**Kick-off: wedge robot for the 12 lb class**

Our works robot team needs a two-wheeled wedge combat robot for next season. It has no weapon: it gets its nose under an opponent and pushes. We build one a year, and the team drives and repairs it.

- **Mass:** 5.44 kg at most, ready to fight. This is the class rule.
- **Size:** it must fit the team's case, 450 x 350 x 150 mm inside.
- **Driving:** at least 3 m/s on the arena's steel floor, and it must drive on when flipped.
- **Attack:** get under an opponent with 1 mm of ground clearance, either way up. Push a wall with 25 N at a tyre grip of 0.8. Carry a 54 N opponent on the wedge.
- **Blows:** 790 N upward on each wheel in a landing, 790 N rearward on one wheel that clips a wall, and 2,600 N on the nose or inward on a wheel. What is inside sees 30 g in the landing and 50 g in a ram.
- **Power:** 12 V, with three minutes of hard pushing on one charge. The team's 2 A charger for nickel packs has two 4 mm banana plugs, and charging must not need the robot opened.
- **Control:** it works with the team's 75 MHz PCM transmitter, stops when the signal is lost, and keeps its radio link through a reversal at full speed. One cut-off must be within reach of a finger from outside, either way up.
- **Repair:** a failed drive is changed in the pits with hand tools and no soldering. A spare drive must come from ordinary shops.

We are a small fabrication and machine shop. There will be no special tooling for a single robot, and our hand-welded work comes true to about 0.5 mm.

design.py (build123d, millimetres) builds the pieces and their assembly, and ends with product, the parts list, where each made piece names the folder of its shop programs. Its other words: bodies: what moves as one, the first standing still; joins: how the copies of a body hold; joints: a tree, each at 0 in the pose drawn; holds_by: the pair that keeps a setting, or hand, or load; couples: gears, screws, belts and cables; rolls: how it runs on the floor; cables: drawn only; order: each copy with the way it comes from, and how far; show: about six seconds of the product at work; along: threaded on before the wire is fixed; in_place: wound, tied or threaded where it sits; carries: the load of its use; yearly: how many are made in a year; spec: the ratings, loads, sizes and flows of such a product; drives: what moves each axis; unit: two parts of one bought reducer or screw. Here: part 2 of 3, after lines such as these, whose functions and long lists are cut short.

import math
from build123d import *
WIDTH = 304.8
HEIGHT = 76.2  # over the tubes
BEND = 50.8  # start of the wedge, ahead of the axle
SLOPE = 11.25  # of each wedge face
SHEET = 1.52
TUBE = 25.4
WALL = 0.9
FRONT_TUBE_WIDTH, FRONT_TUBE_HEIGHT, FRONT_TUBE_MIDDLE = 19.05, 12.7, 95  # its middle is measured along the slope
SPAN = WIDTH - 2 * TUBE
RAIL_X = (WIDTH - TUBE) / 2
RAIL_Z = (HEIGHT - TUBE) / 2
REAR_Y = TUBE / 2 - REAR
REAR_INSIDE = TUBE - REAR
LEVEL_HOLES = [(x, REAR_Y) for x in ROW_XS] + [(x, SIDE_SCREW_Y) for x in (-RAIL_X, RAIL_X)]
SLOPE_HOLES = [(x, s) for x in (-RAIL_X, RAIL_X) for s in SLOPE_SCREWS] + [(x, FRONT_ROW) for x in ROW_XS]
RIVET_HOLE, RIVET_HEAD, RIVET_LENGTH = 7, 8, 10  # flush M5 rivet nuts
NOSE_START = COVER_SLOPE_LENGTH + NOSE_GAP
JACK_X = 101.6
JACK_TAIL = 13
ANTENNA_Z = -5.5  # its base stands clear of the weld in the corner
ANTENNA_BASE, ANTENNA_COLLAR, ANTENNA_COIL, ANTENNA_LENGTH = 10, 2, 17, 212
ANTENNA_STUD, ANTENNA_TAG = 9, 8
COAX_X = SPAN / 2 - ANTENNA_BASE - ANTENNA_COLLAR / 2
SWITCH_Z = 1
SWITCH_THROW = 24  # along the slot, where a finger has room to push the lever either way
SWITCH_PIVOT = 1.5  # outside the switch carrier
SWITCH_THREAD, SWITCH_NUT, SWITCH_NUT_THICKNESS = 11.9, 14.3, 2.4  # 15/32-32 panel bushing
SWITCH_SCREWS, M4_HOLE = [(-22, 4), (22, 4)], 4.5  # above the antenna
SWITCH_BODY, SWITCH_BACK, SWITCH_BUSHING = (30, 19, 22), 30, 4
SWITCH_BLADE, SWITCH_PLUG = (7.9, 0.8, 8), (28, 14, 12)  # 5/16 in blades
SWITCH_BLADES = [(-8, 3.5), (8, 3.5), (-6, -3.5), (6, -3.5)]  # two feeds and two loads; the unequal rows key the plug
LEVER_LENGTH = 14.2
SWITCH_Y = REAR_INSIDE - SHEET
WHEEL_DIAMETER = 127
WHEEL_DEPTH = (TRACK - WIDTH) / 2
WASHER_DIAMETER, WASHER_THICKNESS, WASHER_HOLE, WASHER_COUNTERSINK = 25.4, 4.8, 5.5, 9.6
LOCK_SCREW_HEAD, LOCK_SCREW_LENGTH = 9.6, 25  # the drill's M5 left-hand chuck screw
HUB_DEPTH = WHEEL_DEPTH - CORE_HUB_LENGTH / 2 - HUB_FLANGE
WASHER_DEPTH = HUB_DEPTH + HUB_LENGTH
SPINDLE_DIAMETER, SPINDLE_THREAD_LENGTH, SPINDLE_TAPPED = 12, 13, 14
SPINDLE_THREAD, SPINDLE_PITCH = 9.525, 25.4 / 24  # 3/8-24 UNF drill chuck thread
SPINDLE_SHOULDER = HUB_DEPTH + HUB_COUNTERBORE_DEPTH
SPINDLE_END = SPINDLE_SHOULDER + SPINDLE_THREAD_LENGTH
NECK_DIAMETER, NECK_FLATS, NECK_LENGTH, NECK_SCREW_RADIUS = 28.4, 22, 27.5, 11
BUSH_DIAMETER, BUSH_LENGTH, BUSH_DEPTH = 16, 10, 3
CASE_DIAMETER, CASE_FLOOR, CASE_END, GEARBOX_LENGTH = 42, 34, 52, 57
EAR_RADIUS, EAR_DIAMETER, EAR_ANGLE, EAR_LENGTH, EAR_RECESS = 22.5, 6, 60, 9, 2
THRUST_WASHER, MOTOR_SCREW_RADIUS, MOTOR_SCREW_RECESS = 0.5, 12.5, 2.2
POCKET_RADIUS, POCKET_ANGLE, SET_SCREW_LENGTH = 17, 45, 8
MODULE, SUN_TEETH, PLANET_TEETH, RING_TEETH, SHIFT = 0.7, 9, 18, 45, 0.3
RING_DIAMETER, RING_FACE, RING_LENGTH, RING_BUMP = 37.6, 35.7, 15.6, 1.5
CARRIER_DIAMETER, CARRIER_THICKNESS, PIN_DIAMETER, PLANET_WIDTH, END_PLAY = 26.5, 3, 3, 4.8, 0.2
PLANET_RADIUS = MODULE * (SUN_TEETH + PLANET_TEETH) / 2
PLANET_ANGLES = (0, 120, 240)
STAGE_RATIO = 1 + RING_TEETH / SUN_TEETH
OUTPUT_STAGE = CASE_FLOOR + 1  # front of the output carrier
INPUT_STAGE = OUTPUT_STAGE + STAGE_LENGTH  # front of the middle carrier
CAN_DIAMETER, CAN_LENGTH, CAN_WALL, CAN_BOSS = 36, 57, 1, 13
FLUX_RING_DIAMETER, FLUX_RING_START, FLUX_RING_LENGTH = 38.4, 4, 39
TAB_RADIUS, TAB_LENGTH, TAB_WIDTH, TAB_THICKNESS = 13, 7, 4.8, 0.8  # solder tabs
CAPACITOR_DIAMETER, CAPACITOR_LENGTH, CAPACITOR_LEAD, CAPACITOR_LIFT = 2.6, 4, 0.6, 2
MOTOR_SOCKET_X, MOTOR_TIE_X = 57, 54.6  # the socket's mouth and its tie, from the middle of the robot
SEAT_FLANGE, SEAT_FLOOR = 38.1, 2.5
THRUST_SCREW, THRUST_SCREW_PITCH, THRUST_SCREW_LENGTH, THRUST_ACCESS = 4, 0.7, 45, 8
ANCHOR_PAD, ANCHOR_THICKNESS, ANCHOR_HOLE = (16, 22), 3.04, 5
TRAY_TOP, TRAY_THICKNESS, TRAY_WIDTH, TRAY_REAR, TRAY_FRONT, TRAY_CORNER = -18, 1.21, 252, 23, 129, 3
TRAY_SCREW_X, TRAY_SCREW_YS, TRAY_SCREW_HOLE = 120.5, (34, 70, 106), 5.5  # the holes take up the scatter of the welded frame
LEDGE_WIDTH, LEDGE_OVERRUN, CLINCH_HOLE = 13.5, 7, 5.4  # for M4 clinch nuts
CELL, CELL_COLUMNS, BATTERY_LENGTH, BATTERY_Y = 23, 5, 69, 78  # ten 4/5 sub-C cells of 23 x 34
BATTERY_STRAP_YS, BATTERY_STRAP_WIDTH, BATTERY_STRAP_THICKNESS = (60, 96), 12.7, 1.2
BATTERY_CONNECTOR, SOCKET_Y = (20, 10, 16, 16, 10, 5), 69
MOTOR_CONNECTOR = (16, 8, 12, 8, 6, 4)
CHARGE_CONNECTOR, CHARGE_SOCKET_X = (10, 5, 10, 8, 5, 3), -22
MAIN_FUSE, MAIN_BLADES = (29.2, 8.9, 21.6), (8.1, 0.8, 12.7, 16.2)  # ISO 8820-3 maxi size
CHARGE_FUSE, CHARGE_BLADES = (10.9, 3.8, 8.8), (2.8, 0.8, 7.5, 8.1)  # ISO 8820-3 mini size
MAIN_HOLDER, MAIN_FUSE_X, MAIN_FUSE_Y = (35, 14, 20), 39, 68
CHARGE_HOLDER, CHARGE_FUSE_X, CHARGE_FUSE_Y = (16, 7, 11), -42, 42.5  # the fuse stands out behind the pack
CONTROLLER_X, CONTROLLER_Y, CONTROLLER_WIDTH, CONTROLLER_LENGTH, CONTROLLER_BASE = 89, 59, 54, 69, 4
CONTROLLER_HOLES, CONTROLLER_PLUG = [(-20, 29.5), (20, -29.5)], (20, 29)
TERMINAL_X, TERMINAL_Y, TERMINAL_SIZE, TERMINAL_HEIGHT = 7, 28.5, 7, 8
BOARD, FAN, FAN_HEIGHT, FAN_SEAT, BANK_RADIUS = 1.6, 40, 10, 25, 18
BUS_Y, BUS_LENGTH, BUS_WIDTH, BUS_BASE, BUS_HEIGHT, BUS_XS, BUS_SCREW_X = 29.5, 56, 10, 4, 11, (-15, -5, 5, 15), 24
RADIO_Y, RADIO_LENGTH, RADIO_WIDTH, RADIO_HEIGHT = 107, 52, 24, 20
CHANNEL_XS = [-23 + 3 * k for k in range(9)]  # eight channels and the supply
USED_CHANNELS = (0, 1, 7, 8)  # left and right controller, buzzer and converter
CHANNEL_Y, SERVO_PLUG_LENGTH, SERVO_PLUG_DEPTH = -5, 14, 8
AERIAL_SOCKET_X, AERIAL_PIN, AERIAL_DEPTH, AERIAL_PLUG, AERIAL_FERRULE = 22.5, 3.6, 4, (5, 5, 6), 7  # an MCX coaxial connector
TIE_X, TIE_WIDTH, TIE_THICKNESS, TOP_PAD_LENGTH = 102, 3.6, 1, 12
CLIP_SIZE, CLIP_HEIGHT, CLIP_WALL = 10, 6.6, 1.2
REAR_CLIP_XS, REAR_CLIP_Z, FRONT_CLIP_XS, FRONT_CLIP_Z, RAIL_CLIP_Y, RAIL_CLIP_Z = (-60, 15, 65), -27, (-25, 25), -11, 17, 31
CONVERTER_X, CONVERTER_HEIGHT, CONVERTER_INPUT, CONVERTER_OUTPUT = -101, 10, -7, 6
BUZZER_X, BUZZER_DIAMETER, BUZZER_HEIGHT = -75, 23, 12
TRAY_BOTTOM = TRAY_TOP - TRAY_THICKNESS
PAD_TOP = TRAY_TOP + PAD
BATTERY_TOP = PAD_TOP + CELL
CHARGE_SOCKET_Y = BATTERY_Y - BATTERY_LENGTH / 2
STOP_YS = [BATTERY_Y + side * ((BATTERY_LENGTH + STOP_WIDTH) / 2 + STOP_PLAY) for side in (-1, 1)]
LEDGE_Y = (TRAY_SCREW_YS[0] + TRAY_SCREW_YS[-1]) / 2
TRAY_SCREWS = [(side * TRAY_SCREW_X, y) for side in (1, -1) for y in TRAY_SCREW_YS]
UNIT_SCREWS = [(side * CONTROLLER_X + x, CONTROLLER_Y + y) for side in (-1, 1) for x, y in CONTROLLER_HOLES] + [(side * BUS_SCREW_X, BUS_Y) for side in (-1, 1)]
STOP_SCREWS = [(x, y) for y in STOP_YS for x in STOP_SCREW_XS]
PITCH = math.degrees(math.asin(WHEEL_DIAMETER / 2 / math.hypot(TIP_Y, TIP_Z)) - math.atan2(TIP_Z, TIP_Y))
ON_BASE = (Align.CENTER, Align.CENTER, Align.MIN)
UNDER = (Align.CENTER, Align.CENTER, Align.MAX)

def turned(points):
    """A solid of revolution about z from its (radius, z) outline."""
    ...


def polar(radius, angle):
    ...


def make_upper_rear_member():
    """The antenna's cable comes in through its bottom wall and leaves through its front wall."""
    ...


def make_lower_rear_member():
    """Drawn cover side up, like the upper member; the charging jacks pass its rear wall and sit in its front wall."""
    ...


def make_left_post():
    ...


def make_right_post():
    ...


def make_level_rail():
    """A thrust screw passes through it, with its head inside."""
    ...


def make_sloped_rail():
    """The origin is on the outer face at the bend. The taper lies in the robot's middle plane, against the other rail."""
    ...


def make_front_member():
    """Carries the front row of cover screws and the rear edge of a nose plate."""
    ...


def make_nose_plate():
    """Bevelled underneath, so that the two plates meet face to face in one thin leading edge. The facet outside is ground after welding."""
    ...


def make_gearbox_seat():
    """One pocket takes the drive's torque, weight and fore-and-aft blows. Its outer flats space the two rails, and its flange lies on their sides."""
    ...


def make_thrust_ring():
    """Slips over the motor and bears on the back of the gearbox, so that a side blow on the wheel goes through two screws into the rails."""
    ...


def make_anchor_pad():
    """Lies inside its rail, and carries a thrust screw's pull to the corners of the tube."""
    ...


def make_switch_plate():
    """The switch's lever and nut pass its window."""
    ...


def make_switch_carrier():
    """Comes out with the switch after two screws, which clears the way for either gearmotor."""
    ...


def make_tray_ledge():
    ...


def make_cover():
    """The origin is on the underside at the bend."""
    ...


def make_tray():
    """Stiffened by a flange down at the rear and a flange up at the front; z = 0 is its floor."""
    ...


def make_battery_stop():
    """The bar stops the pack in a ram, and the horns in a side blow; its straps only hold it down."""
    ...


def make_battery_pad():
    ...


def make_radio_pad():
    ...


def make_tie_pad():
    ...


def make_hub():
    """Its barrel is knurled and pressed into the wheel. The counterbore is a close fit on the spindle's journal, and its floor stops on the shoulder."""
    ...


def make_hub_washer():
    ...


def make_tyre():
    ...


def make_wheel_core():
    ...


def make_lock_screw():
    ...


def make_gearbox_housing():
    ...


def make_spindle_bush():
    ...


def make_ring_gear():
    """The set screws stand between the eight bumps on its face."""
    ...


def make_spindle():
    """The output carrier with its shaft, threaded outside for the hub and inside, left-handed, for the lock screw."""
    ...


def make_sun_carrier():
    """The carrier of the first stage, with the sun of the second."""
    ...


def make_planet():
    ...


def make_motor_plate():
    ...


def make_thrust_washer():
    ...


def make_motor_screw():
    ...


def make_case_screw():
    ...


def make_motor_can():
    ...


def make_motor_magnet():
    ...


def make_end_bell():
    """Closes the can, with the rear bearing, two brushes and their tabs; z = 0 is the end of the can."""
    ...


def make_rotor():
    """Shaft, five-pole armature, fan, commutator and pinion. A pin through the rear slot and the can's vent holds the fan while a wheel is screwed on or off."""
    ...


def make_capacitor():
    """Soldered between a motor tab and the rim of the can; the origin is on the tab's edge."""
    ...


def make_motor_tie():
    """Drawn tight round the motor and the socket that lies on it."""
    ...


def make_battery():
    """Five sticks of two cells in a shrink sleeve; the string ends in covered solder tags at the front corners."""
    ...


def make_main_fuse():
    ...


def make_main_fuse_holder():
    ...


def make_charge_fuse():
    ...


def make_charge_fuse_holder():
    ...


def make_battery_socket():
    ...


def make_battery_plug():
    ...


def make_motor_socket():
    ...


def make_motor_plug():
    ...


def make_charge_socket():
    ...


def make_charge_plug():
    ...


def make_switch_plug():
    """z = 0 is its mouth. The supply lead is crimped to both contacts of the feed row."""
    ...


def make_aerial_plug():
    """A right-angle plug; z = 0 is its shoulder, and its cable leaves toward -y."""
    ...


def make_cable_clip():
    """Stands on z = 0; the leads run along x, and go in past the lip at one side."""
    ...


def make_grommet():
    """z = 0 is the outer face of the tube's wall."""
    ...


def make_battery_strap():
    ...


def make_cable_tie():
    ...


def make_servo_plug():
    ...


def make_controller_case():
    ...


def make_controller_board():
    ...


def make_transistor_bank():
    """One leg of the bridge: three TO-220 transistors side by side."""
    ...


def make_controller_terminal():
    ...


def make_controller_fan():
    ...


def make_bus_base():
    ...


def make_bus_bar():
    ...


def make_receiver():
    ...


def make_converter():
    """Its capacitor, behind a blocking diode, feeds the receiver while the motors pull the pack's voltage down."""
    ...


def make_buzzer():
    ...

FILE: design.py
def make_switch():
    """z = 0 is the outer face of the switch carrier."""
    with BuildPart() as switch:
        with Locations((0, 0, -SWITCH_BACK)):
            Box(*SWITCH_BODY, align=ON_BASE)
            Cylinder(SWITCH_THREAD / 2, SWITCH_BACK + SWITCH_BUSHING, align=ON_BASE)
        with BuildSketch(Plane.XY.offset(-SHEET)):
            RegularPolygon(SWITCH_NUT / 2, 6, major_radius=False)
        extrude(amount=-SWITCH_NUT_THICKNESS)
        with Locations((0, 0, SWITCH_PIVOT)):
            Sphere(3.55, mode=Mode.SUBTRACT)
            Cone(2.6, 4.4, SWITCH_BUSHING - SWITCH_PIVOT, align=ON_BASE, mode=Mode.SUBTRACT)
    return switch.part


def make_switch_terminal():
    with BuildPart() as terminal:
        Box(*SWITCH_BLADE, align=UNDER)
    return terminal.part


def make_switch_lever():
    """The origin is its pivot."""
    with BuildPart() as lever:
        Sphere(3.5)
        Cone(1.7, 2.8, LEVER_LENGTH, align=ON_BASE)
        with Locations((0, 0, LEVER_LENGTH)):
            Sphere(2.8, arc_size1=0, align=ON_BASE)
    return lever.part


def hexagon_nut(flats, thickness, thread):
    with BuildPart() as nut:
        with BuildSketch():
            RegularPolygon(flats / 2, 6, major_radius=False)
            Circle(thread / 2, mode=Mode.SUBTRACT)
        extrude(amount=thickness)
    return nut.part


def make_charging_jack():
    """An insulated socket for a 4 mm banana plug; z = 0 is the shoulder that bears on the tube's wall."""
    with BuildPart() as jack:
        add(turned([(0, -8), (3.5, -8), (4, -7.5), (4, 0), (5.3, 0), (5.3, 20), (4.8, 20.5), (2.5, 20.5), (2, 20), (2, 0), (0, 0)]))
        Box(3, 0.8, JACK_TAIL, align=UNDER)
    return jack.part


def make_antenna_base():
    with BuildPart() as base:
        Cylinder(5, ANTENNA_BASE, align=ON_BASE)
        Cylinder(2.5, ANTENNA_STUD, align=UNDER)
        chamfer(base.edges().group_by(Axis.Z)[0], 0.5)
    return base.part


def make_antenna_collar():
    """The feed point: a ring with a solder tag, clamped between the base and the whip."""
    with BuildPart() as collar:
        with Locations((0, 0, ANTENNA_BASE + ANTENNA_COLLAR / 2)):
            Cylinder(5, ANTENNA_COLLAR)
            Box(ANTENNA_TAG, 3, 0.8, align=(Align.MIN, Align.CENTER, Align.CENTER))
    return collar.part


def make_antenna_whip():
    """The loading coil and the whip in its black sleeve."""
    start = ANTENNA_BASE + ANTENNA_COLLAR
    with BuildPart() as whip:
        add(turned([(0, start), (4.7, start), (4.7, start + ANTENNA_COIL), (3.2, start + ANTENNA_COIL + 3), (3.2, ANTENNA_LENGTH), (0, ANTENNA_LENGTH)]))
        fillet(whip.edges().group_by(Axis.Z)[-1], 2)
    return whip.part


# Fasteners

def make_rivet_nut():
    """As set: a head sunk flush in the tube's wall and a bulge behind it."""
    body, head = RIVET_HOLE / 2, RIVET_HEAD / 2
    with BuildPart() as nut:
        add(turned([(2.7, 0), (2.7, -3), (2.5, -3.2), (2.5, -RIVET_LENGTH), (body - 0.4, -RIVET_LENGTH), (body, 0.4 - RIVET_LENGTH), (body, -WALL - 1.4),
                    (body + 0.9, -WALL - 1), (body + 0.9, -WALL), (body, -WALL), (body, body - head), (head, 0)]))
    return nut.part


def button_screw(thread, length, key):
    """ISO 7380."""
    head, height, tip = 0.95 * thread, 0.55 * thread, 0.12 * thread
    with BuildPart() as screw:
        with BuildSketch(Plane.XZ):
            with BuildLine():
                Polyline((0.38 * thread, height), (0, height), (0, -length), (thread / 2 - tip, -length), (thread / 2, tip - length), (thread / 2, 0), (head, 0), (head, 0.15 * height))
                RadiusArc((head, 0.15 * height), (0.38 * thread, height), -1.2 * thread)
            make_face()
        revolve(axis=Axis.Z)
        with BuildSketch(Plane.XY.offset(height)):
            RegularPolygon(key / 2, 6, major_radius=False)
        extrude(amount=-0.6 * height, mode=Mode.SUBTRACT)
    return screw.part


def make_thrust_screw():
    """ISO 4762."""
    with BuildPart() as screw:
        Cylinder(THRUST_SCREW / 2, THRUST_SCREW_LENGTH, align=UNDER)
        Cylinder(3.5, 4, align=ON_BASE)
        chamfer(screw.edges().group_by(Axis.Z)[0] + screw.edges().group_by(Axis.Z)[-1], 0.4)
        with BuildSketch(Plane.XY.offset(4)):
            RegularPolygon(3 / 2, 6, major_radius=False)
        extrude(amount=-2.2, mode=Mode.SUBTRACT)
    return screw.part


def make_tapping_screw():
    with BuildPart() as screw:
        add(turned([(0, -13), (0.3, -13), (1.45, -10.7), (1.45, 0), (2.75, 0), (2.75, 1.4), (1.8, 2.4), (0, 2.4)]))
        with Locations((0, 0, 2.4)):
            with PolarLocations(0, 2, angular_range=180):
                Box(3, 0.7, 1.5, align=UNDER, mode=Mode.SUBTRACT)
    return screw.part


def make_set_screw():
    with BuildPart() as screw:
        Cylinder(2.5, SET_SCREW_LENGTH, align=UNDER)
        chamfer(screw.edges().group_by(Axis.Z)[0], 0.6)
        with BuildSketch():
            RegularPolygon(2.5 / 2, 6, major_radius=False)
        extrude(amount=-3, mode=Mode.SUBTRACT)
    return screw.part


def make_clinch_nut():
    """z = 0 is the face that is pressed against the sheet."""
    with BuildPart() as nut:
        add(turned([(2, -0.9), (CLINCH_HOLE / 2, -0.9), (CLINCH_HOLE / 2, 0), (3.95, 0), (3.95, 2), (2, 2)]))
    return nut.part


def make_lock_nut():
    with BuildPart() as nut:
        add(hexagon_nut(5.5, 2.4, 3))
        add(turned([(1.5, 2.4), (2.6, 2.4), (2.2, 4), (1.5, 4)]))
    return nut.part


# Places. TURNS are the upper and the lower half, and also the right and the left drive: one is the other turned over.
BODY = Pos(0, 0, WHEEL_DIAMETER / 2) * Rot(-PITCH, 0, 0)
TURNS = [BODY, BODY * Rot(0, 180, 0)]
RIDGE = Pos(0, BEND, HEIGHT / 2)
WEDGE = RIDGE * Rot(-SLOPE, 0, 0)
OUTWARD = Plane.YZ.location
REARWARD = Rot(90, 0, 0)
DRIVES = [turn * Pos(WIDTH / 2, 0, 0) * OUTWARD for turn in TURNS]
MOTORS = [drive * Pos(0, 0, -GEARBOX_LENGTH) for drive in DRIVES]
COVER_SCREWS = [turn * place for turn in TURNS for place in [*[Pos(x, y, HEIGHT / 2) for x, y in LEVEL_HOLES], *[WEDGE * Pos(x, s) for x, s in SLOPE_HOLES]]]
PLANETS = [drive * Rot(0, 0, angle) * Pos(PLANET_RADIUS, 0, -stage - CARRIER_THICKNESS - END_PLAY) for drive in DRIVES for stage in (OUTPUT_STAGE, INPUT_STAGE) for angle in PLANET_ANGLES]
CONTROLLERS = [BODY * Pos(side * CONTROLLER_X, CONTROLLER_Y, TRAY_TOP) for side in (1, -1)]
RECEIVER = BODY * Pos(CONTROLLER_X, RADIO_Y, PAD_TOP)
SWITCH = BODY * Pos(0, SWITCH_Y, SWITCH_Z) * REARWARD
JACKS = [BODY * Pos(side * JACK_X, REAR_INSIDE - WALL, -RAIL_Z) * REARWARD for side in (1, -1)]
ANTENNA = BODY * Pos(SPAN / 2, REAR_Y, ANTENNA_Z) * Rot(0, -90, 0)
ANCHORS = [drive * Pos(0, side * RAIL_Z, WALL - TUBE) for drive in DRIVES for side in (1, -1)]
SWITCH_PANEL = BODY * Pos(0, SWITCH_Y, 0) * REARWARD
GROMMETS = [BODY * Pos(COAX_X, REAR_Y, RAIL_Z) * turn * Pos(0, 0, TUBE / 2) for turn in (Rot(180, 0, 0), Rot(-90, 0, 0))]
BATTERY_PLUG = BODY * Pos(0, SOCKET_Y, BATTERY_TOP + BATTERY_CONNECTOR[1] / 2) * REARWARD
CHARGE_PLUG = BODY * Pos(CHARGE_SOCKET_X, CHARGE_SOCKET_Y, BATTERY_TOP + CHARGE_CONNECTOR[1] / 2) * REARWARD
MOTOR_PLUG_Z = (FLUX_RING_DIAMETER + MOTOR_CONNECTOR[1]) / 2
MOTOR_PLUGS = [BODY * Rot(0, 0, angle) * Pos(MOTOR_SOCKET_X, 0, MOTOR_PLUG_Z) * OUTWARD for angle in (0, 180)]
MAIN_FUSE_SEAT = BODY * Pos(MAIN_FUSE_X, MAIN_FUSE_Y, BATTERY_TOP + MAIN_HOLDER[1] / 2) * REARWARD
CHARGE_FUSE_SEAT = BODY * Pos(CHARGE_FUSE_X, CHARGE_FUSE_Y, BATTERY_TOP + CHARGE_HOLDER[1] / 2) * REARWARD
FAN_X, FAN_Z = CONTROLLER_X - FAN / 2, TRAY_TOP + FAN_SEAT + FAN_HEIGHT / 2
CLIPS = [*[BODY * Pos(x, REAR_INSIDE, REAR_CLIP_Z) * Rot(-90, 0, 0) for x in REAR_CLIP_XS],
         BODY * Pos(SPAN / 2, RAIL_CLIP_Y, RAIL_CLIP_Z) * Rot(0, 0, 180) * OUTWARD,
         *[BODY * Pos(side * FAN_X, CONTROLLER_Y, FAN_Z) * Rot(0, 0, 90 + 90 * side) * OUTWARD for side in (1, -1)],
         *[BODY * Pos(x, TRAY_FRONT - TRAY_THICKNESS, FRONT_CLIP_Z) * REARWARD for x in FRONT_CLIP_XS]]

if __name__ == "__main__":
    level_rail, sloped_rail, front_member, nose_plate = make_level_rail(), make_sloped_rail(), make_front_member(), make_nose_plate()
    seat, thrust_ring, thrust_screw, anchor_pad, ledge = make_gearbox_seat(), make_thrust_ring(), make_thrust_screw(), make_anchor_pad(), make_tray_ledge()
    cover, rivet_nut, cover_screw = make_cover(), make_rivet_nut(), button_screw(5, 10, 3)
    housing, bush, ring, spindle, sun_carrier, planet = make_gearbox_housing(), make_spindle_bush(), make_ring_gear(), make_spindle(), make_sun_carrier(), make_planet()
    motor_plate, case_screw, can, magnet, end_bell, rotor = make_motor_plate(), make_case_screw(), make_motor_can(), make_motor_magnet(), make_end_bell(), make_rotor()
    thrust_washer, motor_screw, switch_terminal = make_thrust_washer(), make_motor_screw(), make_switch_terminal()
    set_screw, tapping_screw, capacitor, clip, grommet = make_set_screw(), make_tapping_screw(), make_capacitor(), make_cable_clip(), make_grommet()
    motor_socket, motor_plug, motor_tie = make_motor_socket(), make_motor_plug(), make_motor_tie()
    hub, core, tyre, washer, lock_screw = make_hub(), make_wheel_core(), make_tyre(), make_hub_washer(), make_lock_screw()
    case, board, bank, terminal, fan = make_controller_case(), make_controller_board(), make_transistor_bank(), make_controller_terminal(), make_controller_fan()
    short_screw, unit_screw, lock_nut, clinch_nut, battery_stop = button_screw(4, 6, 2.5), button_screw(3, 12, 2), make_lock_nut(), make_clinch_nut(), make_battery_stop()
    radio_pad, battery_strap, servo_plug, jack, jack_nut = make_radio_pad(), make_battery_strap(), make_servo_plug(), make_charging_jack(), hexagon_nut(13, 4, 8)
    assembly = Compound(children=[
        TURNS[0] * Pos(0, REAR_Y, RAIL_Z) * make_upper_rear_member(),  # Upper rear member-1
        TURNS[1] * Pos(0, REAR_Y, RAIL_Z) * make_lower_rear_member(),  # Lower rear member-1
        BODY * Pos(RAIL_X, REAR_Y, 0) * make_right_post(),  # Right post-1
        BODY * Pos(-RAIL_X, REAR_Y, 0) * make_left_post(),  # Left post-1
        *[turn * Pos(side * RAIL_X, 0, RAIL_Z) * level_rail for turn in TURNS for side in (1, -1)],  # Level rail
        *[turn * WEDGE * Pos(side * RAIL_X, 0, 0) * sloped_rail for turn in TURNS for side in (1, -1)],  # Sloped rail
        *[turn * WEDGE * Pos(0, FRONT_TUBE_MIDDLE, -FRONT_TUBE_HEIGHT / 2) * front_member for turn in TURNS],  # Front member
        *[turn * WEDGE * Pos(0, NOSE_START, 0) * nose_plate for turn in TURNS],  # Nose plate
        *[drive * seat for drive in DRIVES],  # Gearbox seat
        *[place * anchor_pad for place in ANCHORS],  # Anchor pad
        SWITCH_PANEL * make_switch_plate(),  # Switch plate-1
        *[BODY * Pos(side * SPAN / 2, LEDGE_Y, TRAY_BOTTOM - SHEET) * Rot(0, 0, 90 + 90 * side) * ledge for side in (1, -1)],  # Tray ledge
        *[BODY * Pos(x, y, TRAY_BOTTOM - SHEET) * Rot(180, 0, 0) * clinch_nut for x, y in TRAY_SCREWS],  # Clinch nut
        *[SWITCH_PANEL * Pos(x, y, -SHEET) * Rot(180, 0, 0) * clinch_nut for x, y in SWITCH_SCREWS],  # Clinch nut
        *[place * rivet_nut for place in COVER_SCREWS],  # Rivet nut
        ANTENNA * rivet_nut,  # Antenna nut-1
        *[turn * RIDGE * cover for turn in TURNS],  # Cover
        *[place * Pos(0, 0, SHEET) * cover_screw for place in COVER_SCREWS],  # Cover screw
        *[drive * housing for drive in DRIVES],  # Gearbox housing
        *[drive * Pos(0, 0, -depth) * bush for drive in DRIVES for depth in (BUSH_DEPTH, CASE_FLOOR - BUSH_LENGTH)],  # Spindle bush
        *[drive * Pos(0, 0, -RING_FACE) * ring for drive in DRIVES],  # Ring gear
        *[drive * spindle for drive in DRIVES],  # Spindle
        *[drive * Pos(0, 0, -INPUT_STAGE) * sun_carrier for drive in DRIVES],  # Sun carrier
        *[place * planet for place in PLANETS],  # Planet
        *[drive * Pos(0, 0, -CASE_END) * motor_plate for drive in DRIVES],  # Motor plate
        *[motor * Pos(*polar(EAR_RADIUS, EAR_ANGLE + 120 * k), EAR_RECESS) * case_screw for motor in MOTORS for k in range(3)],  # Case screw
        *[drive * Pos(0, 0, -CASE_END) * thrust_washer for drive in DRIVES],  # Thrust washer
        *[drive * Pos(side * MOTOR_SCREW_RADIUS, 0, -CASE_END - MOTOR_SCREW_RECESS) * motor_screw for drive in DRIVES for side in (1, -1)],  # Motor screw
        *[motor * can for motor in MOTORS],  # Motor can
        *[motor * Rot(0, 0, angle) * magnet for motor in MOTORS for angle in (25, 205)],  # Motor magnet
        *[motor * Pos(0, 0, -CAN_LENGTH) * end_bell for motor in MOTORS],  # End bell
        *[motor * rotor for motor in MOTORS],  # Rotor
        *[drive * Pos(*polar(POCKET_RADIUS, POCKET_ANGLE + 90 * k), -NECK_LENGTH) * set_screw for drive in DRIVES for k in range(4)],  # Clutch screw
        *[drive * Pos(side * NECK_SCREW_RADIUS, 0, SEAT_FLOOR) * tapping_screw for drive in DRIVES for side in (1, -1)],  # Gearbox screw
        *[motor * thrust_ring for motor in MOTORS],  # Thrust ring
        *[place * Pos(0, 0, ANCHOR_THICKNESS) * thrust_screw for place in ANCHORS],  # Thrust screw
        *[motor * Pos(-TAB_WIDTH / 2, side * TAB_RADIUS, -CAN_LENGTH - CAPACITOR_LIFT) * capacitor for motor in MOTORS for side in (1, -1)],  # Capacitor
        *[place * motor_socket for place in MOTOR_PLUGS],  # Motor socket
        *[place * motor_plug for place in MOTOR_PLUGS],  # Motor plug
        *[BODY * Pos(side * MOTOR_TIE_X, 0, 0) * OUTWARD * motor_tie for side in (1, -1)],  # Motor tie
        *[drive * Pos(0, 0, HUB_DEPTH) * hub for drive in DRIVES],  # Hub
        *[drive * Pos(0, 0, WHEEL_DEPTH) * core for drive in DRIVES],  # Wheel core
        *[drive * Pos(0, 0, WHEEL_DEPTH) * tyre for drive in DRIVES],  # Tyre
        *[drive * Pos(0, 0, WASHER_DEPTH) * washer for drive in DRIVES],  # Hub washer
        *[drive * Pos(0, 0, WASHER_DEPTH + WASHER_THICKNESS) * lock_screw for drive in DRIVES],  # Lock screw
        BODY * Pos(0, 0, TRAY_TOP) * make_tray(),  # Tray-1
        *[BODY * Pos(x, y, TRAY_TOP) * short_screw for x, y in TRAY_SCREWS],  # Tray screw
        *[BODY * Pos(0, y, TRAY_TOP) * Rot(0, 0, angle) * battery_stop for y, angle in zip(STOP_YS, (0, 180))],  # Battery stop
        *[BODY * Pos(x, y, TRAY_BOTTOM) * Rot(180, 0, 0) * tapping_screw for x, y in STOP_SCREWS],  # Stop screw
        BODY * Pos(0, BATTERY_Y, TRAY_TOP) * make_battery_pad(),  # Battery pad-1
        BODY * Pos(0, BATTERY_Y, PAD_TOP) * make_battery(),  # Battery-1
        BATTERY_PLUG * make_battery_socket(),  # Battery socket-1
        BATTERY_PLUG * make_battery_plug(),  # Battery plug-1
        CHARGE_PLUG * make_charge_socket(),  # Charge socket-1
        CHARGE_PLUG * make_charge_plug(),  # Charge plug-1
        MAIN_FUSE_SEAT * make_main_fuse_holder(),  # Main fuse holder-1
        MAIN_FUSE_SEAT * make_main_fuse(),  # Main fuse-1
        CHARGE_FUSE_SEAT * make_charge_fuse_holder(),  # Charge fuse holder-1
        CHARGE_FUSE_SEAT * make_charge_fuse(),  # Charge fuse-1
        *[BODY * Pos(0, y, TRAY_BOTTOM) * REARWARD * battery_strap for y in BATTERY_STRAP_YS],  # Battery strap
        *[place * case for place in CONTROLLERS],  # Controller case
        *[place * Pos(0, 0, CONTROLLER_BASE) * board for place in CONTROLLERS],  # Controller board
        *[place * Rot(0, 0, 90 * k) * Pos(BANK_RADIUS, 0, CONTROLLER_BASE + BOARD) * bank for place in CONTROLLERS for k in range(4)],  # Transistor bank
        *[place * Pos(x, y, CONTROLLER_BASE + BOARD) * terminal for place in CONTROLLERS for x in (-TERMINAL_X, TERMINAL_X) for y in (-TERMINAL_Y, TERMINAL_Y)],  # Controller terminal
        *[place * Pos(0, 0, FAN_SEAT) * fan for place in CONTROLLERS],  # Controller fan
        BODY * Pos(0, BUS_Y, TRAY_TOP) * make_bus_base(),  # Bus base-1
        BODY * Pos(0, BUS_Y, TRAY_TOP + BUS_BASE) * make_bus_bar(),  # Bus bar-1
        *[BODY * Pos(x, y, TRAY_TOP + CONTROLLER_BASE) * unit_screw for x, y in UNIT_SCREWS],  # Unit screw
        *[BODY * Pos(x, y, TRAY_BOTTOM) * Rot(180, 0, 0) * lock_nut for x, y in UNIT_SCREWS],  # Lock nut
        *[BODY * Pos(side * CONTROLLER_X, RADIO_Y, TRAY_TOP) * radio_pad for side in (1, -1)],  # Radio pad
        RECEIVER * make_receiver(),  # Receiver-1
        BODY * Pos(TIE_X, RADIO_Y, PAD_TOP + RADIO_HEIGHT) * make_tie_pad(),  # Tie pad-1
        BODY * Pos(TIE_X, RADIO_Y, TRAY_BOTTOM) * OUTWARD * make_cable_tie(),  # Cable tie-1
        BODY * Pos(CONVERTER_X, RADIO_Y, PAD_TOP) * make_converter(),  # Converter-1
        BODY * Pos(BUZZER_X, RADIO_Y, PAD_TOP) * make_buzzer(),  # Buzzer-1
        *[RECEIVER * Pos(CHANNEL_XS[k], CHANNEL_Y, RADIO_HEIGHT - SERVO_PLUG_DEPTH) * servo_plug for k in USED_CHANNELS],  # Servo plug
        *[place * Pos(*CONTROLLER_PLUG, CONTROLLER_BASE) * servo_plug for place in CONTROLLERS],  # Servo plug
        RECEIVER * Pos(AERIAL_SOCKET_X, 0, RADIO_HEIGHT) * make_aerial_plug(),  # Aerial plug-1
        *[place * clip for place in CLIPS],  # Cable clip
        *[place * grommet for place in GROMMETS],  # Grommet
        SWITCH_PANEL * Pos(0, 0, -SHEET) * make_switch_carrier(),  # Switch carrier-1
        *[SWITCH_PANEL * Pos(x, y, SHEET) * short_screw for x, y in SWITCH_SCREWS],  # Carrier screw
        SWITCH * make_switch(),  # Main switch-1
        SWITCH * Pos(0, 0, SWITCH_PIVOT) * Rot(0, -SWITCH_THROW / 2, 0) * make_switch_lever(),  # Switch lever-1
        *[SWITCH * Pos(x, y, -SWITCH_BACK) * switch_terminal for x, y in SWITCH_BLADES],  # Switch terminal
        SWITCH * Pos(0, 0, -SWITCH_BACK) * make_switch_plug(),  # Switch plug-1
        SWITCH * hexagon_nut(SWITCH_NUT, SWITCH_NUT_THICKNESS, SWITCH_THREAD),  # Switch nut-1
        JACKS[0] * jack,  # Red charging jack-1
        JACKS[1] * jack,  # Charging jack-1
        *[place * Pos(0, 0, -WALL) * Rot(180, 0, 0) * jack_nut for place in JACKS],  # Jack nut
        ANTENNA * make_antenna_base(),  # Antenna base-1
        ANTENNA * make_antenna_collar(),  # Antenna collar-1
        ANTENNA * make_antenna_whip(),  # Antenna whip-1
    ])


def at(x, y, z, place=BODY):
    """A point of the body, in the product's frame."""
    return list((place * Pos(x, y, z)).position)


def way(x, y, z, place=BODY):
    """A direction of the body, in the product's frame."""
    return list((place * Pos(x, y, z)).position - place.position)


def copies(name, *numbers):
    return [f"{name}-{n}" for n in numbers]


def pair(name, side, each=1):
    """The copies of a piece that belong to drive 1 (right) or 2 (left)."""
    return copies(name, *range(each * (side - 1) + 1, each * side + 1))


def put(names, direction=None, travel=60, place=BODY):
    names = [names] if isinstance(names, str) else names
    return {"put": names, "from": way(*direction, place), "travel": travel} if direction else {"put": names}


def lead(diameter, colour, *corners):
    """A wire through the given corners, each rounded to a little over three diameters."""
    corners = [Vector(c) for c in corners]
    heads = [(b - a).normalized() for a, b in zip(corners, corners[1:])]
    route = [(corners[0], heads[0])]
    for corner, before, after in zip(corners[1:], heads, heads[1:]):
        turn = math.radians(before.get_angle(after))
        radius = 3.2 * diameter
        back = radius * math.tan(turn / 2)
        middle = corner + (after - before).normalized() * radius * (1 / math.cos(turn / 2) - 1)
        route += [(corner - before * back, before), (middle, (before + after).normalized()), (corner + after * back, after)]
    route.append((corners[-1], heads[-1]))
    return {"d": diameter, "finish": f"{colour} rubber", "through": [["frame", at(*point), way(*head)] for point, head in route]}


def thread(male, diameter, pitch, start, end, x=0, y=0):
    return {"male": male, "d": diameter, "pitch": pitch, "from": [x, y, start], "to": [x, y, end]}


# Wiring
MAIN_WIRE, BRANCH_WIRE, CHARGE_WIRE, THIN_WIRE = 4, 3.2, 2, 1.2  # 12, 14 and 18 AWG in silicone; servo leads are flat
PLUG_POLES, MOTOR_POLES, CHARGE_POLES = (connector[-1] for connector in (BATTERY_CONNECTOR, MOTOR_CONNECTOR, CHARGE_CONNECTOR))
PLUG_Y, SOCKET_END, PLUG_Z = SOCKET_Y - BATTERY_CONNECTOR[3], SOCKET_Y + BATTERY_CONNECTOR[2], BATTERY_TOP + BATTERY_CONNECTOR[1] / 2
HOLDER_END, FUSE_OUTLET, PLUS_RETURN = MAIN_FUSE_Y + MAIN_HOLDER[2], MAIN_FUSE_X - MAIN_BLADES[3] / 2, 101
PLUG_LOOP = (45, 33, 22)  # the slack in the plug's plus lead: where it leaves level, where it tops out, and its height
FEED_Y, FEED_Z = SWITCH_Y + SWITCH_BACK + SWITCH_PLUG[2] / 2, SWITCH_Z + SWITCH_PLUG[1] / 2
LOAD_X, LOAD_Y = 10, SWITCH_Y + SWITCH_BACK + SWITCH_PLUG[2]
BUS_TOP, TERMINAL_TOP = TRAY_TOP + BUS_HEIGHT, TRAY_TOP + CONTROLLER_BASE + BOARD + TERMINAL_HEIGHT
MOTOR_ROW, SUPPLY_ROW = CONTROLLER_Y - TERMINAL_Y, CONTROLLER_Y + TERMINAL_Y
INNER_X, OUTER_X = CONTROLLER_X - TERMINAL_X, CONTROLLER_X + TERMINAL_X
PLUS_ROW, MINUS_HEIGHT, ROW_END = 34.5, 3.5, 44  # the supply leads run low behind the pack, under its fuse and plugs
LANE_X, LANE_PITCH, INNER_DROP = FAN_X - CLIP_HEIGHT / 2, 4, 2.5  # and on through the clips on the fans
TAB_X, PIGTAIL_BOW = 33, 13  # where the pigtails leave a motor's tabs, and how far the lower one stands out
MOTOR_TURNS = (73, 75)  # where the leads from a motor's plug turn toward the controller
CHARGE_Z, CHARGE_DROP, CHARGE_LANE = BATTERY_TOP + CHARGE_CONNECTOR[1] / 2, 20.5, REAR_INSIDE + CLIP_HEIGHT / 2
CHARGE_TAP, CHARGE_ARCH, CHARGE_ROW, CHARGE_RETURN = 80, 26, 72, 60  # where the charging leads leave the battery socket and turn on the pack
CHARGE_INLET, CHARGE_OUTLET = (CHARGE_FUSE_X + side * CHARGE_BLADES[3] / 2 for side in (-1, 1))
CHARGE_HOLDER_END, CHARGE_SOCKET_END = CHARGE_FUSE_Y + CHARGE_HOLDER[2], CHARGE_SOCKET_Y + CHARGE_CONNECTOR[2]
JACK_Y, JACK_APPROACH = -9.5, (78, 88)
SOCKET_XS = [CONTROLLER_X + CHANNEL_XS[k] for k in USED_CHANNELS]
SOCKET_ROW, SOCKET_TOP = RADIO_Y + CHANNEL_Y, PAD_TOP + RADIO_HEIGHT - SERVO_PLUG_DEPTH + SERVO_PLUG_LENGTH
SIGNAL_Y, SIGNAL_TOP = CONTROLLER_Y + CONTROLLER_PLUG[1], TRAY_TOP + CONTROLLER_BASE + SERVO_PLUG_LENGTH
RIGHT_SIGNAL_X, LEFT_SIGNAL_X = CONTROLLER_PLUG[0] + CONTROLLER_X, CONTROLLER_PLUG[0] - CONTROLLER_X
SIGNAL_RISE, SIGNAL_LANE, SIGNAL_PITCH, SIGNAL_RAMP = SOCKET_TOP + 4.5, SIGNAL_TOP + 4.5, 1.4, (60, 36)
SIGNAL_ROW = TRAY_FRONT - TRAY_THICKNESS - CLIP_HEIGHT / 2  # between the front stop and the tray's flange, clear of the pack
AERIAL_X, AERIAL_Z, COAX_LANE = CONTROLLER_X + AERIAL_SOCKET_X, PAD_TOP + RADIO_HEIGHT + AERIAL_PLUG[2] / 2, SPAN / 2 - CLIP_HEIGHT / 2

def supply_lead(colour, start, x):
    """From the switch or the bus bar along its row, up to its lane beside the pack, and down onto the controller's terminal at x."""
    side, (_, row, height), inner = math.copysign(1, x), start[-1], abs(x) == INNER_X
    lane = FAN_Z + (-1 if inner else 1) * LANE_PITCH / 2
    return lead(BRANCH_WIRE, colour, *start, (side * ROW_END, row, height), (side * LANE_X, row, lane), (side * LANE_X, SUPPLY_ROW, lane),
                (x, SUPPLY_ROW, INNER_DROP if inner else lane), (x, SUPPLY_ROW, TERMINAL_TOP))


def motor_leads(side):
    """Two pigtails from the tabs to the socket, and two leads from the plug to the controller. Both motors are wired alike, so either fits either side."""
    rear, front = ("red", "black")[::side]
    x, socket, plug = side * TAB_X, side * (MOTOR_SOCKET_X - MOTOR_CONNECTOR[2]), side * (MOTOR_SOCKET_X + MOTOR_CONNECTOR[3])
    return [lead(BRANCH_WIRE, rear, (x, 0, TAB_RADIUS + TAB_THICKNESS / 2), (x, -MOTOR_POLES, MOTOR_PLUG_Z), (socket, -MOTOR_POLES, MOTOR_PLUG_Z)),
            lead(BRANCH_WIRE, front, (x, TAB_WIDTH / 2, -TAB_RADIUS), (x, PIGTAIL_BOW, -TAB_RADIUS), (x, PIGTAIL_BOW, MOTOR_POLES), (x, MOTOR_POLES, MOTOR_PLUG_Z), (socket, MOTOR_POLES, MOTOR_PLUG_Z)),
            *[lead(BRANCH_WIRE, colour, (plug, y, MOTOR_PLUG_Z), (side * turn, y, MOTOR_PLUG_Z), (side * end, MOTOR_ROW, MOTOR_PLUG_Z), (side * end, MOTOR_ROW, TERMINAL_TOP))
              for colour, y, turn, end in zip((front, rear), (MOTOR_POLES, -MOTOR_POLES), MOTOR_TURNS, (INNER_X, OUTER_X))]]


def jack_lead(colour, side):
    """From the charge plug down behind the tray, and along the lower rear member to a jack's tail."""
    x, z = CHARGE_SOCKET_X - side * CHARGE_POLES, REAR_CLIP_Z - side * LANE_PITCH / 2
    return lead(CHARGE_WIRE, colour, (x, CHARGE_SOCKET_Y - CHARGE_CONNECTOR[3], CHARGE_Z), (x, CHARGE_DROP, CHARGE_Z), (x, CHARGE_DROP, z), (x, CHARGE_LANE, z),
                (side * JACK_APPROACH[0], CHARGE_LANE, z), (side * JACK_APPROACH[1], JACK_Y, -RAIL_Z), (side * (JACK_X - 1.5), JACK_Y, -RAIL_Z))


def converter_lead(colour, start_x, end_x):
    z = TERMINAL_TOP - 4
    return lead(BRANCH_WIRE, colour, (start_x, SUPPLY_ROW + TERMINAL_SIZE / 2, z), (end_x, RADIO_Y + CONVERTER_INPUT - 3, z))


def servo_lead(colour, socket, *corners):
    """Up from a socket of the receiver, and on through the given corners."""
    return lead(THIN_WIRE, colour, (SOCKET_XS[socket], SOCKET_ROW, SOCKET_TOP), (SOCKET_XS[socket], SOCKET_ROW, SIGNAL_RISE), *corners)


def crossing_lead(colour, socket, lane, leaves, end):
    """A servo lead that crosses the robot through the clips on the tray's flange, leaves its lane at x = leaves, and comes down on its end."""
    y, (outer, inner) = SIGNAL_ROW + lane * SIGNAL_PITCH, SIGNAL_RAMP
    return servo_lead(colour, socket, (SOCKET_XS[socket], y, SIGNAL_RISE), (outer, y, SIGNAL_RISE), (inner, y, FRONT_CLIP_Z), (-inner, y, FRONT_CLIP_Z), (-outer, y, SIGNAL_LANE),
                      (leaves, y, SIGNAL_LANE), (*end[:2], SIGNAL_LANE), end)


UP, DOWN, AFT, AHEAD = (0, 0, 1), (0, 0, -1), (0, -1, 0), (0, 1, 0)
SIDES = {1: "right", 2: "left"}
# The rails at each corner: upper right, upper left, lower left, lower right
CORNERS = {1: "Right", 2: "Left", 3: "Left", 4: "Right"}
RAILS_OF_DRIVE = {1: (1, 4), 2: (2, 3)}
PAD_OF_RAIL = {1: 1, 4: 2, 3: 3, 2: 4}
CARRIER_NUTS, SWITCH_TERMINALS = copies("Clinch nut", 7, 8), copies("Switch terminal", 1, 2, 3, 4)
CLIP_SEATS = ["Lower rear member-1"] * 3 + ["Level rail-1", "Controller fan-1", "Controller fan-2"] + ["Tray-1"] * 2
GEARMOTOR = "12 V cordless drill gearmotor, 500 rpm: size 550 brushed motor with 36:1 two-stage planetary gearbox"
WHEEL = "wheel 127 x 34, grey rubber tread moulded on a polypropylene core"
CONTROLLER = "reversing speed controller 12 V 60 A with brake, 45 A motor current limit, servo pulse input and fan"
MAIN_SWITCH = "double-pole toggle switch 12 V, 50 A a pole, on-off, with blade terminals"
WHIP = "base-loaded whip antenna 72/75 MHz with insulated M5 stud"
BUS = "four-way bus bar 100 A on an insulating base"
RED = "#b3121a paint"
PEAK_TORQUE = 6.4
FRAME_STEEL = "structural steel S355"


def made(folder, material, finish):
    return {"folder": folder, "material": material, "finish": finish}


def bought(name, material, finish, grams, **more):
    return {"bought": name, "material": material, "finish": finish, "grams": grams, **more}


def gearmotor(side):
    return [copy for name, each in [("Gearbox housing", 1), ("Spindle bush", 2), ("Ring gear", 1), ("Spindle", 1), ("Sun carrier", 1), ("Planet", 6), ("Motor plate", 1),
                                    ("Case screw", 3), ("Thrust washer", 1), ("Motor screw", 2), ("Motor can", 1), ("Motor magnet", 2), ("End bell", 1), ("Rotor", 1)] for copy in pair(name, side, each)]


def controller(side):
    return [copy for name, each in [("Controller case", 1), ("Controller board", 1), ("Transistor bank", 4), ("Controller terminal", 4), ("Controller fan", 1)] for copy in pair(name, side, each)]


def rivet_seat(k):
    """The tube that holds rivet nut k of the covers."""
    half, hole = divmod(k, len(LEVEL_HOLES) + len(SLOPE_HOLES))
    x = (LEVEL_HOLES + SLOPE_HOLES)[hole][0]
    level, corner = hole < len(LEVEL_HOLES), 2 * half + (1 if x > 0 else 2)
    if abs(x) == RAIL_X:
        return f"{'Level' if level else 'Sloped'} rail-{corner}"
    return f"{('Upper', 'Lower')[half]} rear member-1" if level else f"Front member-{half + 1}"


def hinge(name, on, place):
    """Positive angles roll the robot toward its nose."""
    return {"name": name, "type": "hinge", "on": on, "moves": name, "at": at(0, 0, 0, place), "axis": [-1, 0, 0]}


def planet_stages():
    """For each planet: its number, its carrier's body and its carrier's copy."""
    for side, word in SIDES.items():
        for k in range(6):
            yield 6 * (side - 1) + k + 1, *((f"{word} wheel", f"Spindle-{side}") if k < 3 else (f"{word} carrier", f"Sun carrier-{side}"))


def rail_steps(n):
    return [{"group": f"rail {n}", "steps": [put(f"Level rail-{n}"), put(f"Anchor pad-{PAD_OF_RAIL[n]}", AFT, 35), put(f"Sloped rail-{n}", AHEAD)]}, put(f"@rail {n}", UP, 60, TURNS[n > 2])]


def drive_steps(side):
    """A gearmotor goes in last and comes out first: past the deck and the other drive, once the switch carrier is out."""
    turn, drive = TURNS[side - 1], DRIVES[side - 1]
    return [
        {"group": f"{SIDES[side]} gearmotor", "steps": [
            put(gearmotor(side)), put(pair("Clutch screw", side, 4), UP, 40, drive), put(f"Thrust ring-{side}", DOWN, 80, drive), put(pair("Capacitor", side, 2), DOWN, 15, drive),
            put(f"Motor socket-{side}", UP, 20), {"put": [f"Motor tie-{side}"], "in_place": "tied"}]},
        {"put": [f"@{SIDES[side]} gearmotor"], "path": [way(-29, 0, 0, turn), way(0, 6.6, 0), way(-28, 0, 0, turn), way(0, 0, 90)]},
        put(pair("Gearbox screw", side, 2), UP, 30, drive), put(pair("Thrust screw", side, 2), UP, 80, drive),
    ]


def wheel_steps(side):
    drive = DRIVES[side - 1]
    return [
        {"group": f"{SIDES[side]} wheel", "steps": [put([f"Wheel core-{side}", f"Tyre-{side}"]), put(f"Hub-{side}", DOWN, 45, drive)]},
        put(f"@{SIDES[side]} wheel", UP, 45, drive), put(f"Hub washer-{side}", UP, 20, drive), put(f"Lock screw-{side}", UP, 35, drive),
    ]


def cover_rows(name, half):
    """The fasteners of one cover: those of its level part, then those of its slope."""
    first, level, slope = (half - 1) * len(COVER_SCREWS) // 2 + 1, len(LEVEL_HOLES), len(SLOPE_HOLES)
    return [put(copies(name, *range(first, first + level)), UP, 30, TURNS[half - 1]),
            put(copies(name, *range(first + level, first + level + slope)), UP, 30, TURNS[half - 1] * WEDGE)]


product = {
    "name": "Flying Wedge, two-wheeled invertible 12 lb combat robot",
    "yearly": 1,
    "pieces": {
        "Upper rear member": made("upper_rear_member", FRAME_STEEL, RED),
        "Lower rear member": made("lower_rear_member", FRAME_STEEL, RED),
        "Right post": made("right_post", FRAME_STEEL, RED),
        "Left post": made("left_post", FRAME_STEEL, RED),
        "Level rail": made("level_rail", FRAME_STEEL, RED),
        "Sloped rail": made("sloped_rail", FRAME_STEEL, RED),
        "Front member": made("front_member", FRAME_STEEL, RED),
        "Nose plate": made("nose_plate", FRAME_STEEL, RED),
        "Gearbox seat": made("gearbox_seat", FRAME_STEEL, RED),
        "Anchor pad": made("anchor_pad", FRAME_STEEL, RED),
        "Switch plate": made("switch_plate", "mild steel S235", RED),
        "Tray ledge": made("tray_ledge", "mild steel S235", RED),
        "Cover": made("cover", "aluminium 5052-H32", "aluminium"),
        "Hub": made("hub", "aluminium 6061-T6", "aluminium"),
        "Hub washer": made("hub_washer", "aluminium 6061-T6", "aluminium"),
        "Thrust ring": made("thrust_ring", "aluminium 6061-T6", "aluminium"),
        "Switch carrier": made("switch_carrier", "aluminium 5052-H32", "aluminium"),
        "Tray": made("tray", "aluminium 5052-H32", "aluminium"),
        "Battery stop": made("battery_stop", "acetal (POM)", "white plastic"),
        "Battery pad": made("battery_pad", "foam", "black foam"),
        "Radio pad": made("radio_pad", "foam", "black foam"),
        "Tie pad": made("tie_pad", "foam", "black foam"),
        "Rivet nut": bought("flush-head blind rivet nut M5", "steel", "zinc steel", 1.6, set=True, threads=[thread(False, 5, 0.8, -3.2, -RIVET_LENGTH)]),
        "Antenna nut": bought("flush-head blind rivet nut M5, unplated", "steel", "steel", 1.6, set=True, threads=[thread(False, 5, 0.8, -3.2, -RIVET_LENGTH)]),
        "Cover screw": {"bought": "ISO7380 M5x10", "finish": "stainless steel"},
        "Tray screw": {"bought": "ISO7380 M4x6"},
        "Carrier screw": {"bought": "ISO7380 M4x6", "finish": "blackened steel"},
        "Thrust screw": {"bought": "ISO4762 M4x45", "finish": "blackened steel"},  # they clamp the plastic gearbox: tighten in turn to 0.5 N m and no more; the threadlocker keeps them
        "Clinch nut": {"bought": "CLINCH M4", "finish": "steel"},
        "Stop screw": {"bought": "TAPPING 2.9x13", "finish": "blackened steel"},
        "Unit screw": {"bought": "ISO7380 M3x12"},
        "Lock nut": {"bought": "ISO10511 M3"},
        "Clutch screw": {"bought": "ISO4026 M5x8"},
        "Gearbox screw": {"bought": "TAPPING 2.9x13", "finish": "blackened steel"},
        "Jack nut": {"bought": "ISO4035 M8x0.75"},
        "Lock screw": bought("drill chuck screw M5 x 25, left-hand, countersunk", "steel", "blackened steel", 4, threads=[thread(True, 5, 0.8, -3, -LOCK_SCREW_LENGTH)]),
        "Gearbox housing": bought(GEARMOTOR, "PA6-GF30", "#b39a52 plastic", 36,
                                  threads=[thread(False, 5, 0.8, -NECK_LENGTH, -CASE_FLOOR, *polar(POCKET_RADIUS, POCKET_ANGLE + 90 * k)) for k in range(4)]),
        "Spindle bush": bought(GEARMOTOR, "sintered bronze", "bronze", 6),
        "Ring gear": bought(GEARMOTOR, "sintered steel", "steel", 40),
        "Spindle": bought(GEARMOTOR, "steel", "blackened steel", 62,
                          threads=[thread(True, SPINDLE_THREAD, SPINDLE_PITCH, SPINDLE_SHOULDER, SPINDLE_END), thread(False, 5, 0.8, SPINDLE_END, SPINDLE_END - SPINDLE_TAPPED)]),
        "Sun carrier": bought(GEARMOTOR, "sintered steel", "steel", 14),
        "Planet": bought(GEARMOTOR, "sintered steel", "steel", 3.5),
        "Motor plate": bought(GEARMOTOR, "PA6-GF30", "#b39a52 plastic", 10),
        "Case screw": bought(GEARMOTOR, "steel", "blackened steel", 0.5),
        "Thrust washer": bought(GEARMOTOR, "steel", "steel", 3.8),
        "Motor screw": bought(GEARMOTOR, "steel", "zinc steel", 0.6),
        "Motor can": bought(GEARMOTOR, "steel", "zinc steel", 95),
        "Motor magnet": bought(GEARMOTOR, "ferrite", "dark grey plastic", 21),
        "End bell": bought(GEARMOTOR, "steel", "zinc steel", 15),
        "Rotor": bought(GEARMOTOR, "steel", "copper", 95),
        "Capacitor": bought("ceramic capacitor 100 nF 50 V, axial", "copper", "#d9a441 plastic", 0.2),
        "Motor socket": bought("keyed two-pole socket 60 A", "PA6", "yellow plastic", 3.5),
        "Motor plug": bought("keyed two-pole plug 60 A", "PA6", "yellow plastic", 3.5),
        "Motor tie": bought("cable tie 3.6 x 200", "PA6", "white plastic", 0.7),
        "Wheel core": bought(WHEEL, "PP", "#9c9894 plastic", 65),
        "Tyre": bought(WHEEL, "rubber", "#77736f rubber", 250),
        "Battery": bought("NiMH battery pack 12 V 2 Ah, ten high-rate 4/5 sub-C cells", "steel", "blue plastic", 435),
        "Main fuse": bought("blade fuse MAXI 60 A 32 V", "PA6", "blue plastic", 6),
        "Main fuse holder": bought("in-line holder for a MAXI blade fuse, 80 A", "PA6", "black plastic", 20),
        "Charge fuse": bought("blade fuse MINI 5 A 32 V", "PA6", "#c9a063 plastic", 0.5),
        "Charge fuse holder": bought("in-line holder for a MINI blade fuse, 15 A", "PA6", "black plastic", 2.5),
        "Battery socket": bought("keyed two-pole socket 90 A", "PA6", "red plastic", 7),
        "Battery plug": bought("keyed two-pole plug 90 A", "PA6", "red plastic", 7),
        "Charge socket": bought("keyed two-pole socket 15 A", "PA6", "yellow plastic", 0.8),
        "Charge plug": bought("keyed two-pole plug 15 A", "PA6", "yellow plastic", 0.8),
        "Switch plug": bought("keyed four-way plug for 7.9 mm blades, 50 A a way", "PA6", "white plastic", 9),
        "Aerial plug": bought("right-angle MCX plug for RG178", "brass", "brass", 1.5),
        "Cable clip": bought("self-adhesive cable clip 10 x 10", "PA6", "white plastic", 0.4),
        "Grommet": bought("rubber grommet for a 4.8 hole", "rubber", "black rubber", 0.1),
        "Battery strap": bought("hook-and-loop strap 12.7 x 380", "fabric", "black fabric", 4),
        "Cable tie": bought("cable tie 3.6 x 140", "PA6", "white plastic", 0.6),
        "Controller case": bought(CONTROLLER, "ABS", "black plastic", 20),
        "Controller board": bought(CONTROLLER, "FR4", "green plastic", 25),
        "Transistor bank": bought(CONTROLLER, "copper", "dark grey plastic", 6),
        "Controller terminal": bought(CONTROLLER, "brass", "brass", 3),
        "Controller fan": bought(CONTROLLER, "PBT-GF30", "black plastic", 17),
        "Bus base": bought(BUS, "PA6", "black plastic", 3),
        "Bus bar": bought(BUS, "brass", "brass", 16),
        "Receiver": bought("eight-channel 75 MHz PCM receiver 5 V with failsafe and coaxial aerial socket", "ABS", "black plastic", 32),
        "Converter": bought("DC converter module 12 V to 5 V 1 A with resettable input fuse, blocking diode and 1000 uF 25 V hold-up capacitor", "FR4", "green plastic", 12),
        "Buzzer": bought("piezo buzzer 3 to 20 V 10 mA", "ABS", "black plastic", 5),
        "Servo plug": bought("keyed three-pin servo plug 2.54", "PA6", "black plastic", 0.4),
        "Main switch": bought(MAIN_SWITCH, "bakelite", "black plastic", 28, threads=[thread(True, SWITCH_THREAD, 25.4 / 32, SWITCH_BUSHING, -SHEET)]),
        "Switch lever": bought(MAIN_SWITCH, "brass", "chrome", 3),
        "Switch terminal": bought(MAIN_SWITCH, "brass", "brass", 0.4),
        "Switch nut": bought("panel nut 15/32-32", "brass", "chrome", 1.4, threads=[thread(False, SWITCH_THREAD, 25.4 / 32, 0, SWITCH_NUT_THICKNESS)]),
        "Red charging jack": bought("insulated 4 mm banana jack 15 A, red for plus", "PA6", "#7a1016 plastic", 4, threads=[thread(True, 8, 0.75, 0, -8)]),
        "Charging jack": bought("insulated 4 mm banana jack 15 A", "PA6", "black plastic", 4, threads=[thread(True, 8, 0.75, 0, -8)]),
        "Antenna base": bought(WHIP, "PA6", "black plastic", 3, threads=[thread(True, 5, 0.8, 0, -ANTENNA_STUD)]),
        "Antenna collar": bought(WHIP, "brass", "chrome", 1),
        "Antenna whip": bought(WHIP, "steel", "black plastic", 10),
    },
    "bodies": {
        "frame": ["Lower rear member-1"],
        **{f"{word} wheel": [f"{name}-{side}" for name in ("Spindle", "Hub", "Wheel core", "Tyre", "Hub washer", "Lock screw")] for side, word in SIDES.items()},
        **{f"{word} carrier": [f"Sun carrier-{side}"] for side, word in SIDES.items()},
        **{f"{word} rotor": [f"Rotor-{side}"] for side, word in SIDES.items()},
        **{f"planet {n}": [f"Planet-{n}"] for n, _, _ in planet_stages()},
        "switch": ["Switch lever-1"],
    },
    "joins": [
        # TIG welds, ground flush on the outside; the inner fillets have no beads
        *[[f"{post} post-1", f"{member} rear member-1", "weld"] for post in ("Right", "Left") for member in ("Upper", "Lower")],
        *[[f"Level rail-{n}", other, "weld"] for n, post in CORNERS.items() for other in (f"{post} post-1", f"Sloped rail-{n}")],
        *[[f"Sloped rail-{n}", f"{name}-{(n + 1) // 2}", "weld"] for n in CORNERS for name in ("Front member", "Nose plate")],
        *[[*copies("Sloped rail", *rails), "weld"] for rails in RAILS_OF_DRIVE.values()],
        *[[f"Nose plate-{half}", f"Front member-{half}", "weld"] for half in (1, 2)],
        ["Nose plate-1", "Nose plate-2", "weld"],
        *[[f"Gearbox seat-{side}", f"Level rail-{n}", "weld"] for side, rails in RAILS_OF_DRIVE.items() for n in rails],
        *[[f"Anchor pad-{k}", f"Level rail-{n}", "weld"] for n, k in PAD_OF_RAIL.items()],
        *[["Switch plate-1", f"{member} rear member-1", "weld"] for member in ("Upper", "Lower")],
        *[[f"Tray ledge-{side}", f"{name} rail-{rails[1]}", "weld"] for side, rails in RAILS_OF_DRIVE.items() for name in ("Level", "Sloped")],
        *[[f"Rivet nut-{k + 1}", rivet_seat(k), "crimp"] for k in range(len(COVER_SCREWS))],
        ["Antenna nut-1", "Right post-1", "crimp"],
        *[[copy, f"Tray ledge-{side}", "press"] for side in SIDES for copy in pair("Clinch nut", side, len(TRAY_SCREW_YS))],
        *[[copy, "Switch carrier-1", "press"] for copy in CARRIER_NUTS],
        *[[f"Hub-{side}", f"Wheel core-{side}", "press"] for side in SIDES],
        *[[copy, f"{name}-{side}", "solder"] for side in SIDES for copy in pair("Capacitor", side, 2) for name in ("End bell", "Motor can")],
        *[[copy, "Upper rear member-1", "snap"] for copy in copies("Grommet", 1, 2)],
        # Plugs and fuses hold by their contact springs and pull off by hand
        *[[f"{name} fuse-1", f"{name} fuse holder-1", "press"] for name in ("Main", "Charge")],
        *[[f"Motor plug-{side}", f"Motor socket-{side}", "press"] for side in SIDES],
        *[["Switch plug-1", copy, "press"] for copy in SWITCH_TERMINALS],
        *[[copy, "Receiver-1", "press"] for copy in [*copies("Servo plug", 1, 2, 3, 4), "Aerial plug-1"]],
        *[[f"Servo plug-{4 + side}", f"Controller case-{side}", "press"] for side in SIDES],
        *[[f"{name} plug-1", f"{name} socket-1", "press"] for name in ("Battery", "Charge")],
        *[[f"{name}-1", "Battery-1", "glue"] for name in ("Battery socket", "Charge socket", "Main fuse holder", "Charge fuse holder")],
        *[[f"Cable clip-{k + 1}", seat, "glue"] for k, seat in enumerate(CLIP_SEATS)],
        *[[pad, "Tray-1", "glue"] for pad in ("Battery pad-1", "Radio pad-1", "Radio pad-2")],
        ["Tie pad-1", "Receiver-1", "glue"], ["Receiver-1", "Radio pad-1", "glue"], ["Converter-1", "Radio pad-2", "glue"], ["Buzzer-1", "Radio pad-2", "glue"],
        # The battery straps close by hook and loop, and the cable ties by their ratchets
        *[[strap, other, "tie"] for strap in copies("Battery strap", 1, 2) for other in ("Battery-1", "Tray-1")],
        *[["Cable tie-1", other, "tie"] for other in ("Receiver-1", "Tray-1")],
        *[[f"Motor tie-{side}", f"{name}-{side}", "tie"] for side in SIDES for name in ("Motor socket", "Motor can")],
    ],
    "joints": [
        *[hinge(f"{word} {part}", "frame", DRIVES[side - 1] * Pos(0, 0, depth)) for side, word in SIDES.items()
          for part, depth in (("wheel", 0), ("carrier", -INPUT_STAGE), ("rotor", -GEARBOX_LENGTH))],
        *[hinge(f"planet {n}", body, PLANETS[n - 1]) for n, body, _ in planet_stages()],
        {"name": "switch", "type": "hinge", "on": "frame", "moves": "switch", "at": at(0, 0, SWITCH_PIVOT, SWITCH), "axis": way(*UP), "range": [0, SWITCH_THROW],
         "holds_by": ["Switch lever-1", "Main switch-1"]},  # by the toggle's own over-centre spring
    ],
    "couples": [
        *[{"follows": f"{word} carrier", "drive": f"{word} wheel", "ratio": STAGE_RATIO, "between": [f"Sun carrier-{side}", f"Spindle-{side}"], "unit": True} for side, word in SIDES.items()],
        *[{"follows": f"{word} rotor", "drive": f"{word} carrier", "ratio": STAGE_RATIO, "between": [f"Rotor-{side}", f"Sun carrier-{side}"], "unit": True} for side, word in SIDES.items()],
        *[{"follows": f"planet {n}", "drive": body, "ratio": -RING_TEETH / PLANET_TEETH, "between": [f"Planet-{n}", copy], "unit": True} for n, body, copy in planet_stages()],
    ],
    # 18,000 rpm through 36:1 is 500 rpm, or 3.3 m/s. At 6.2 mN m per ampere, 1.4 A idle and 75% efficiency a wheel gives 1.4 N m at 10 A.
    # A motor has 0.22 ohm, and the pack and its leads 0.08: one drive stalls at 40 A and 6.4 N m, both together at 32 A and 5 N m each.
    "drives": [{"joint": f"{word} wheel", "by": [f"Motor can-{side}", f"Rotor-{side}"], "rated": 1.4, "peak": PEAK_TORQUE, "speed": 3000} for side, word in SIDES.items()],
    "rolls": {"along": [0, 1, 0], "wheels": [[f"{word} wheel", f"Tyre-{side}"] for side, word in SIDES.items()]},
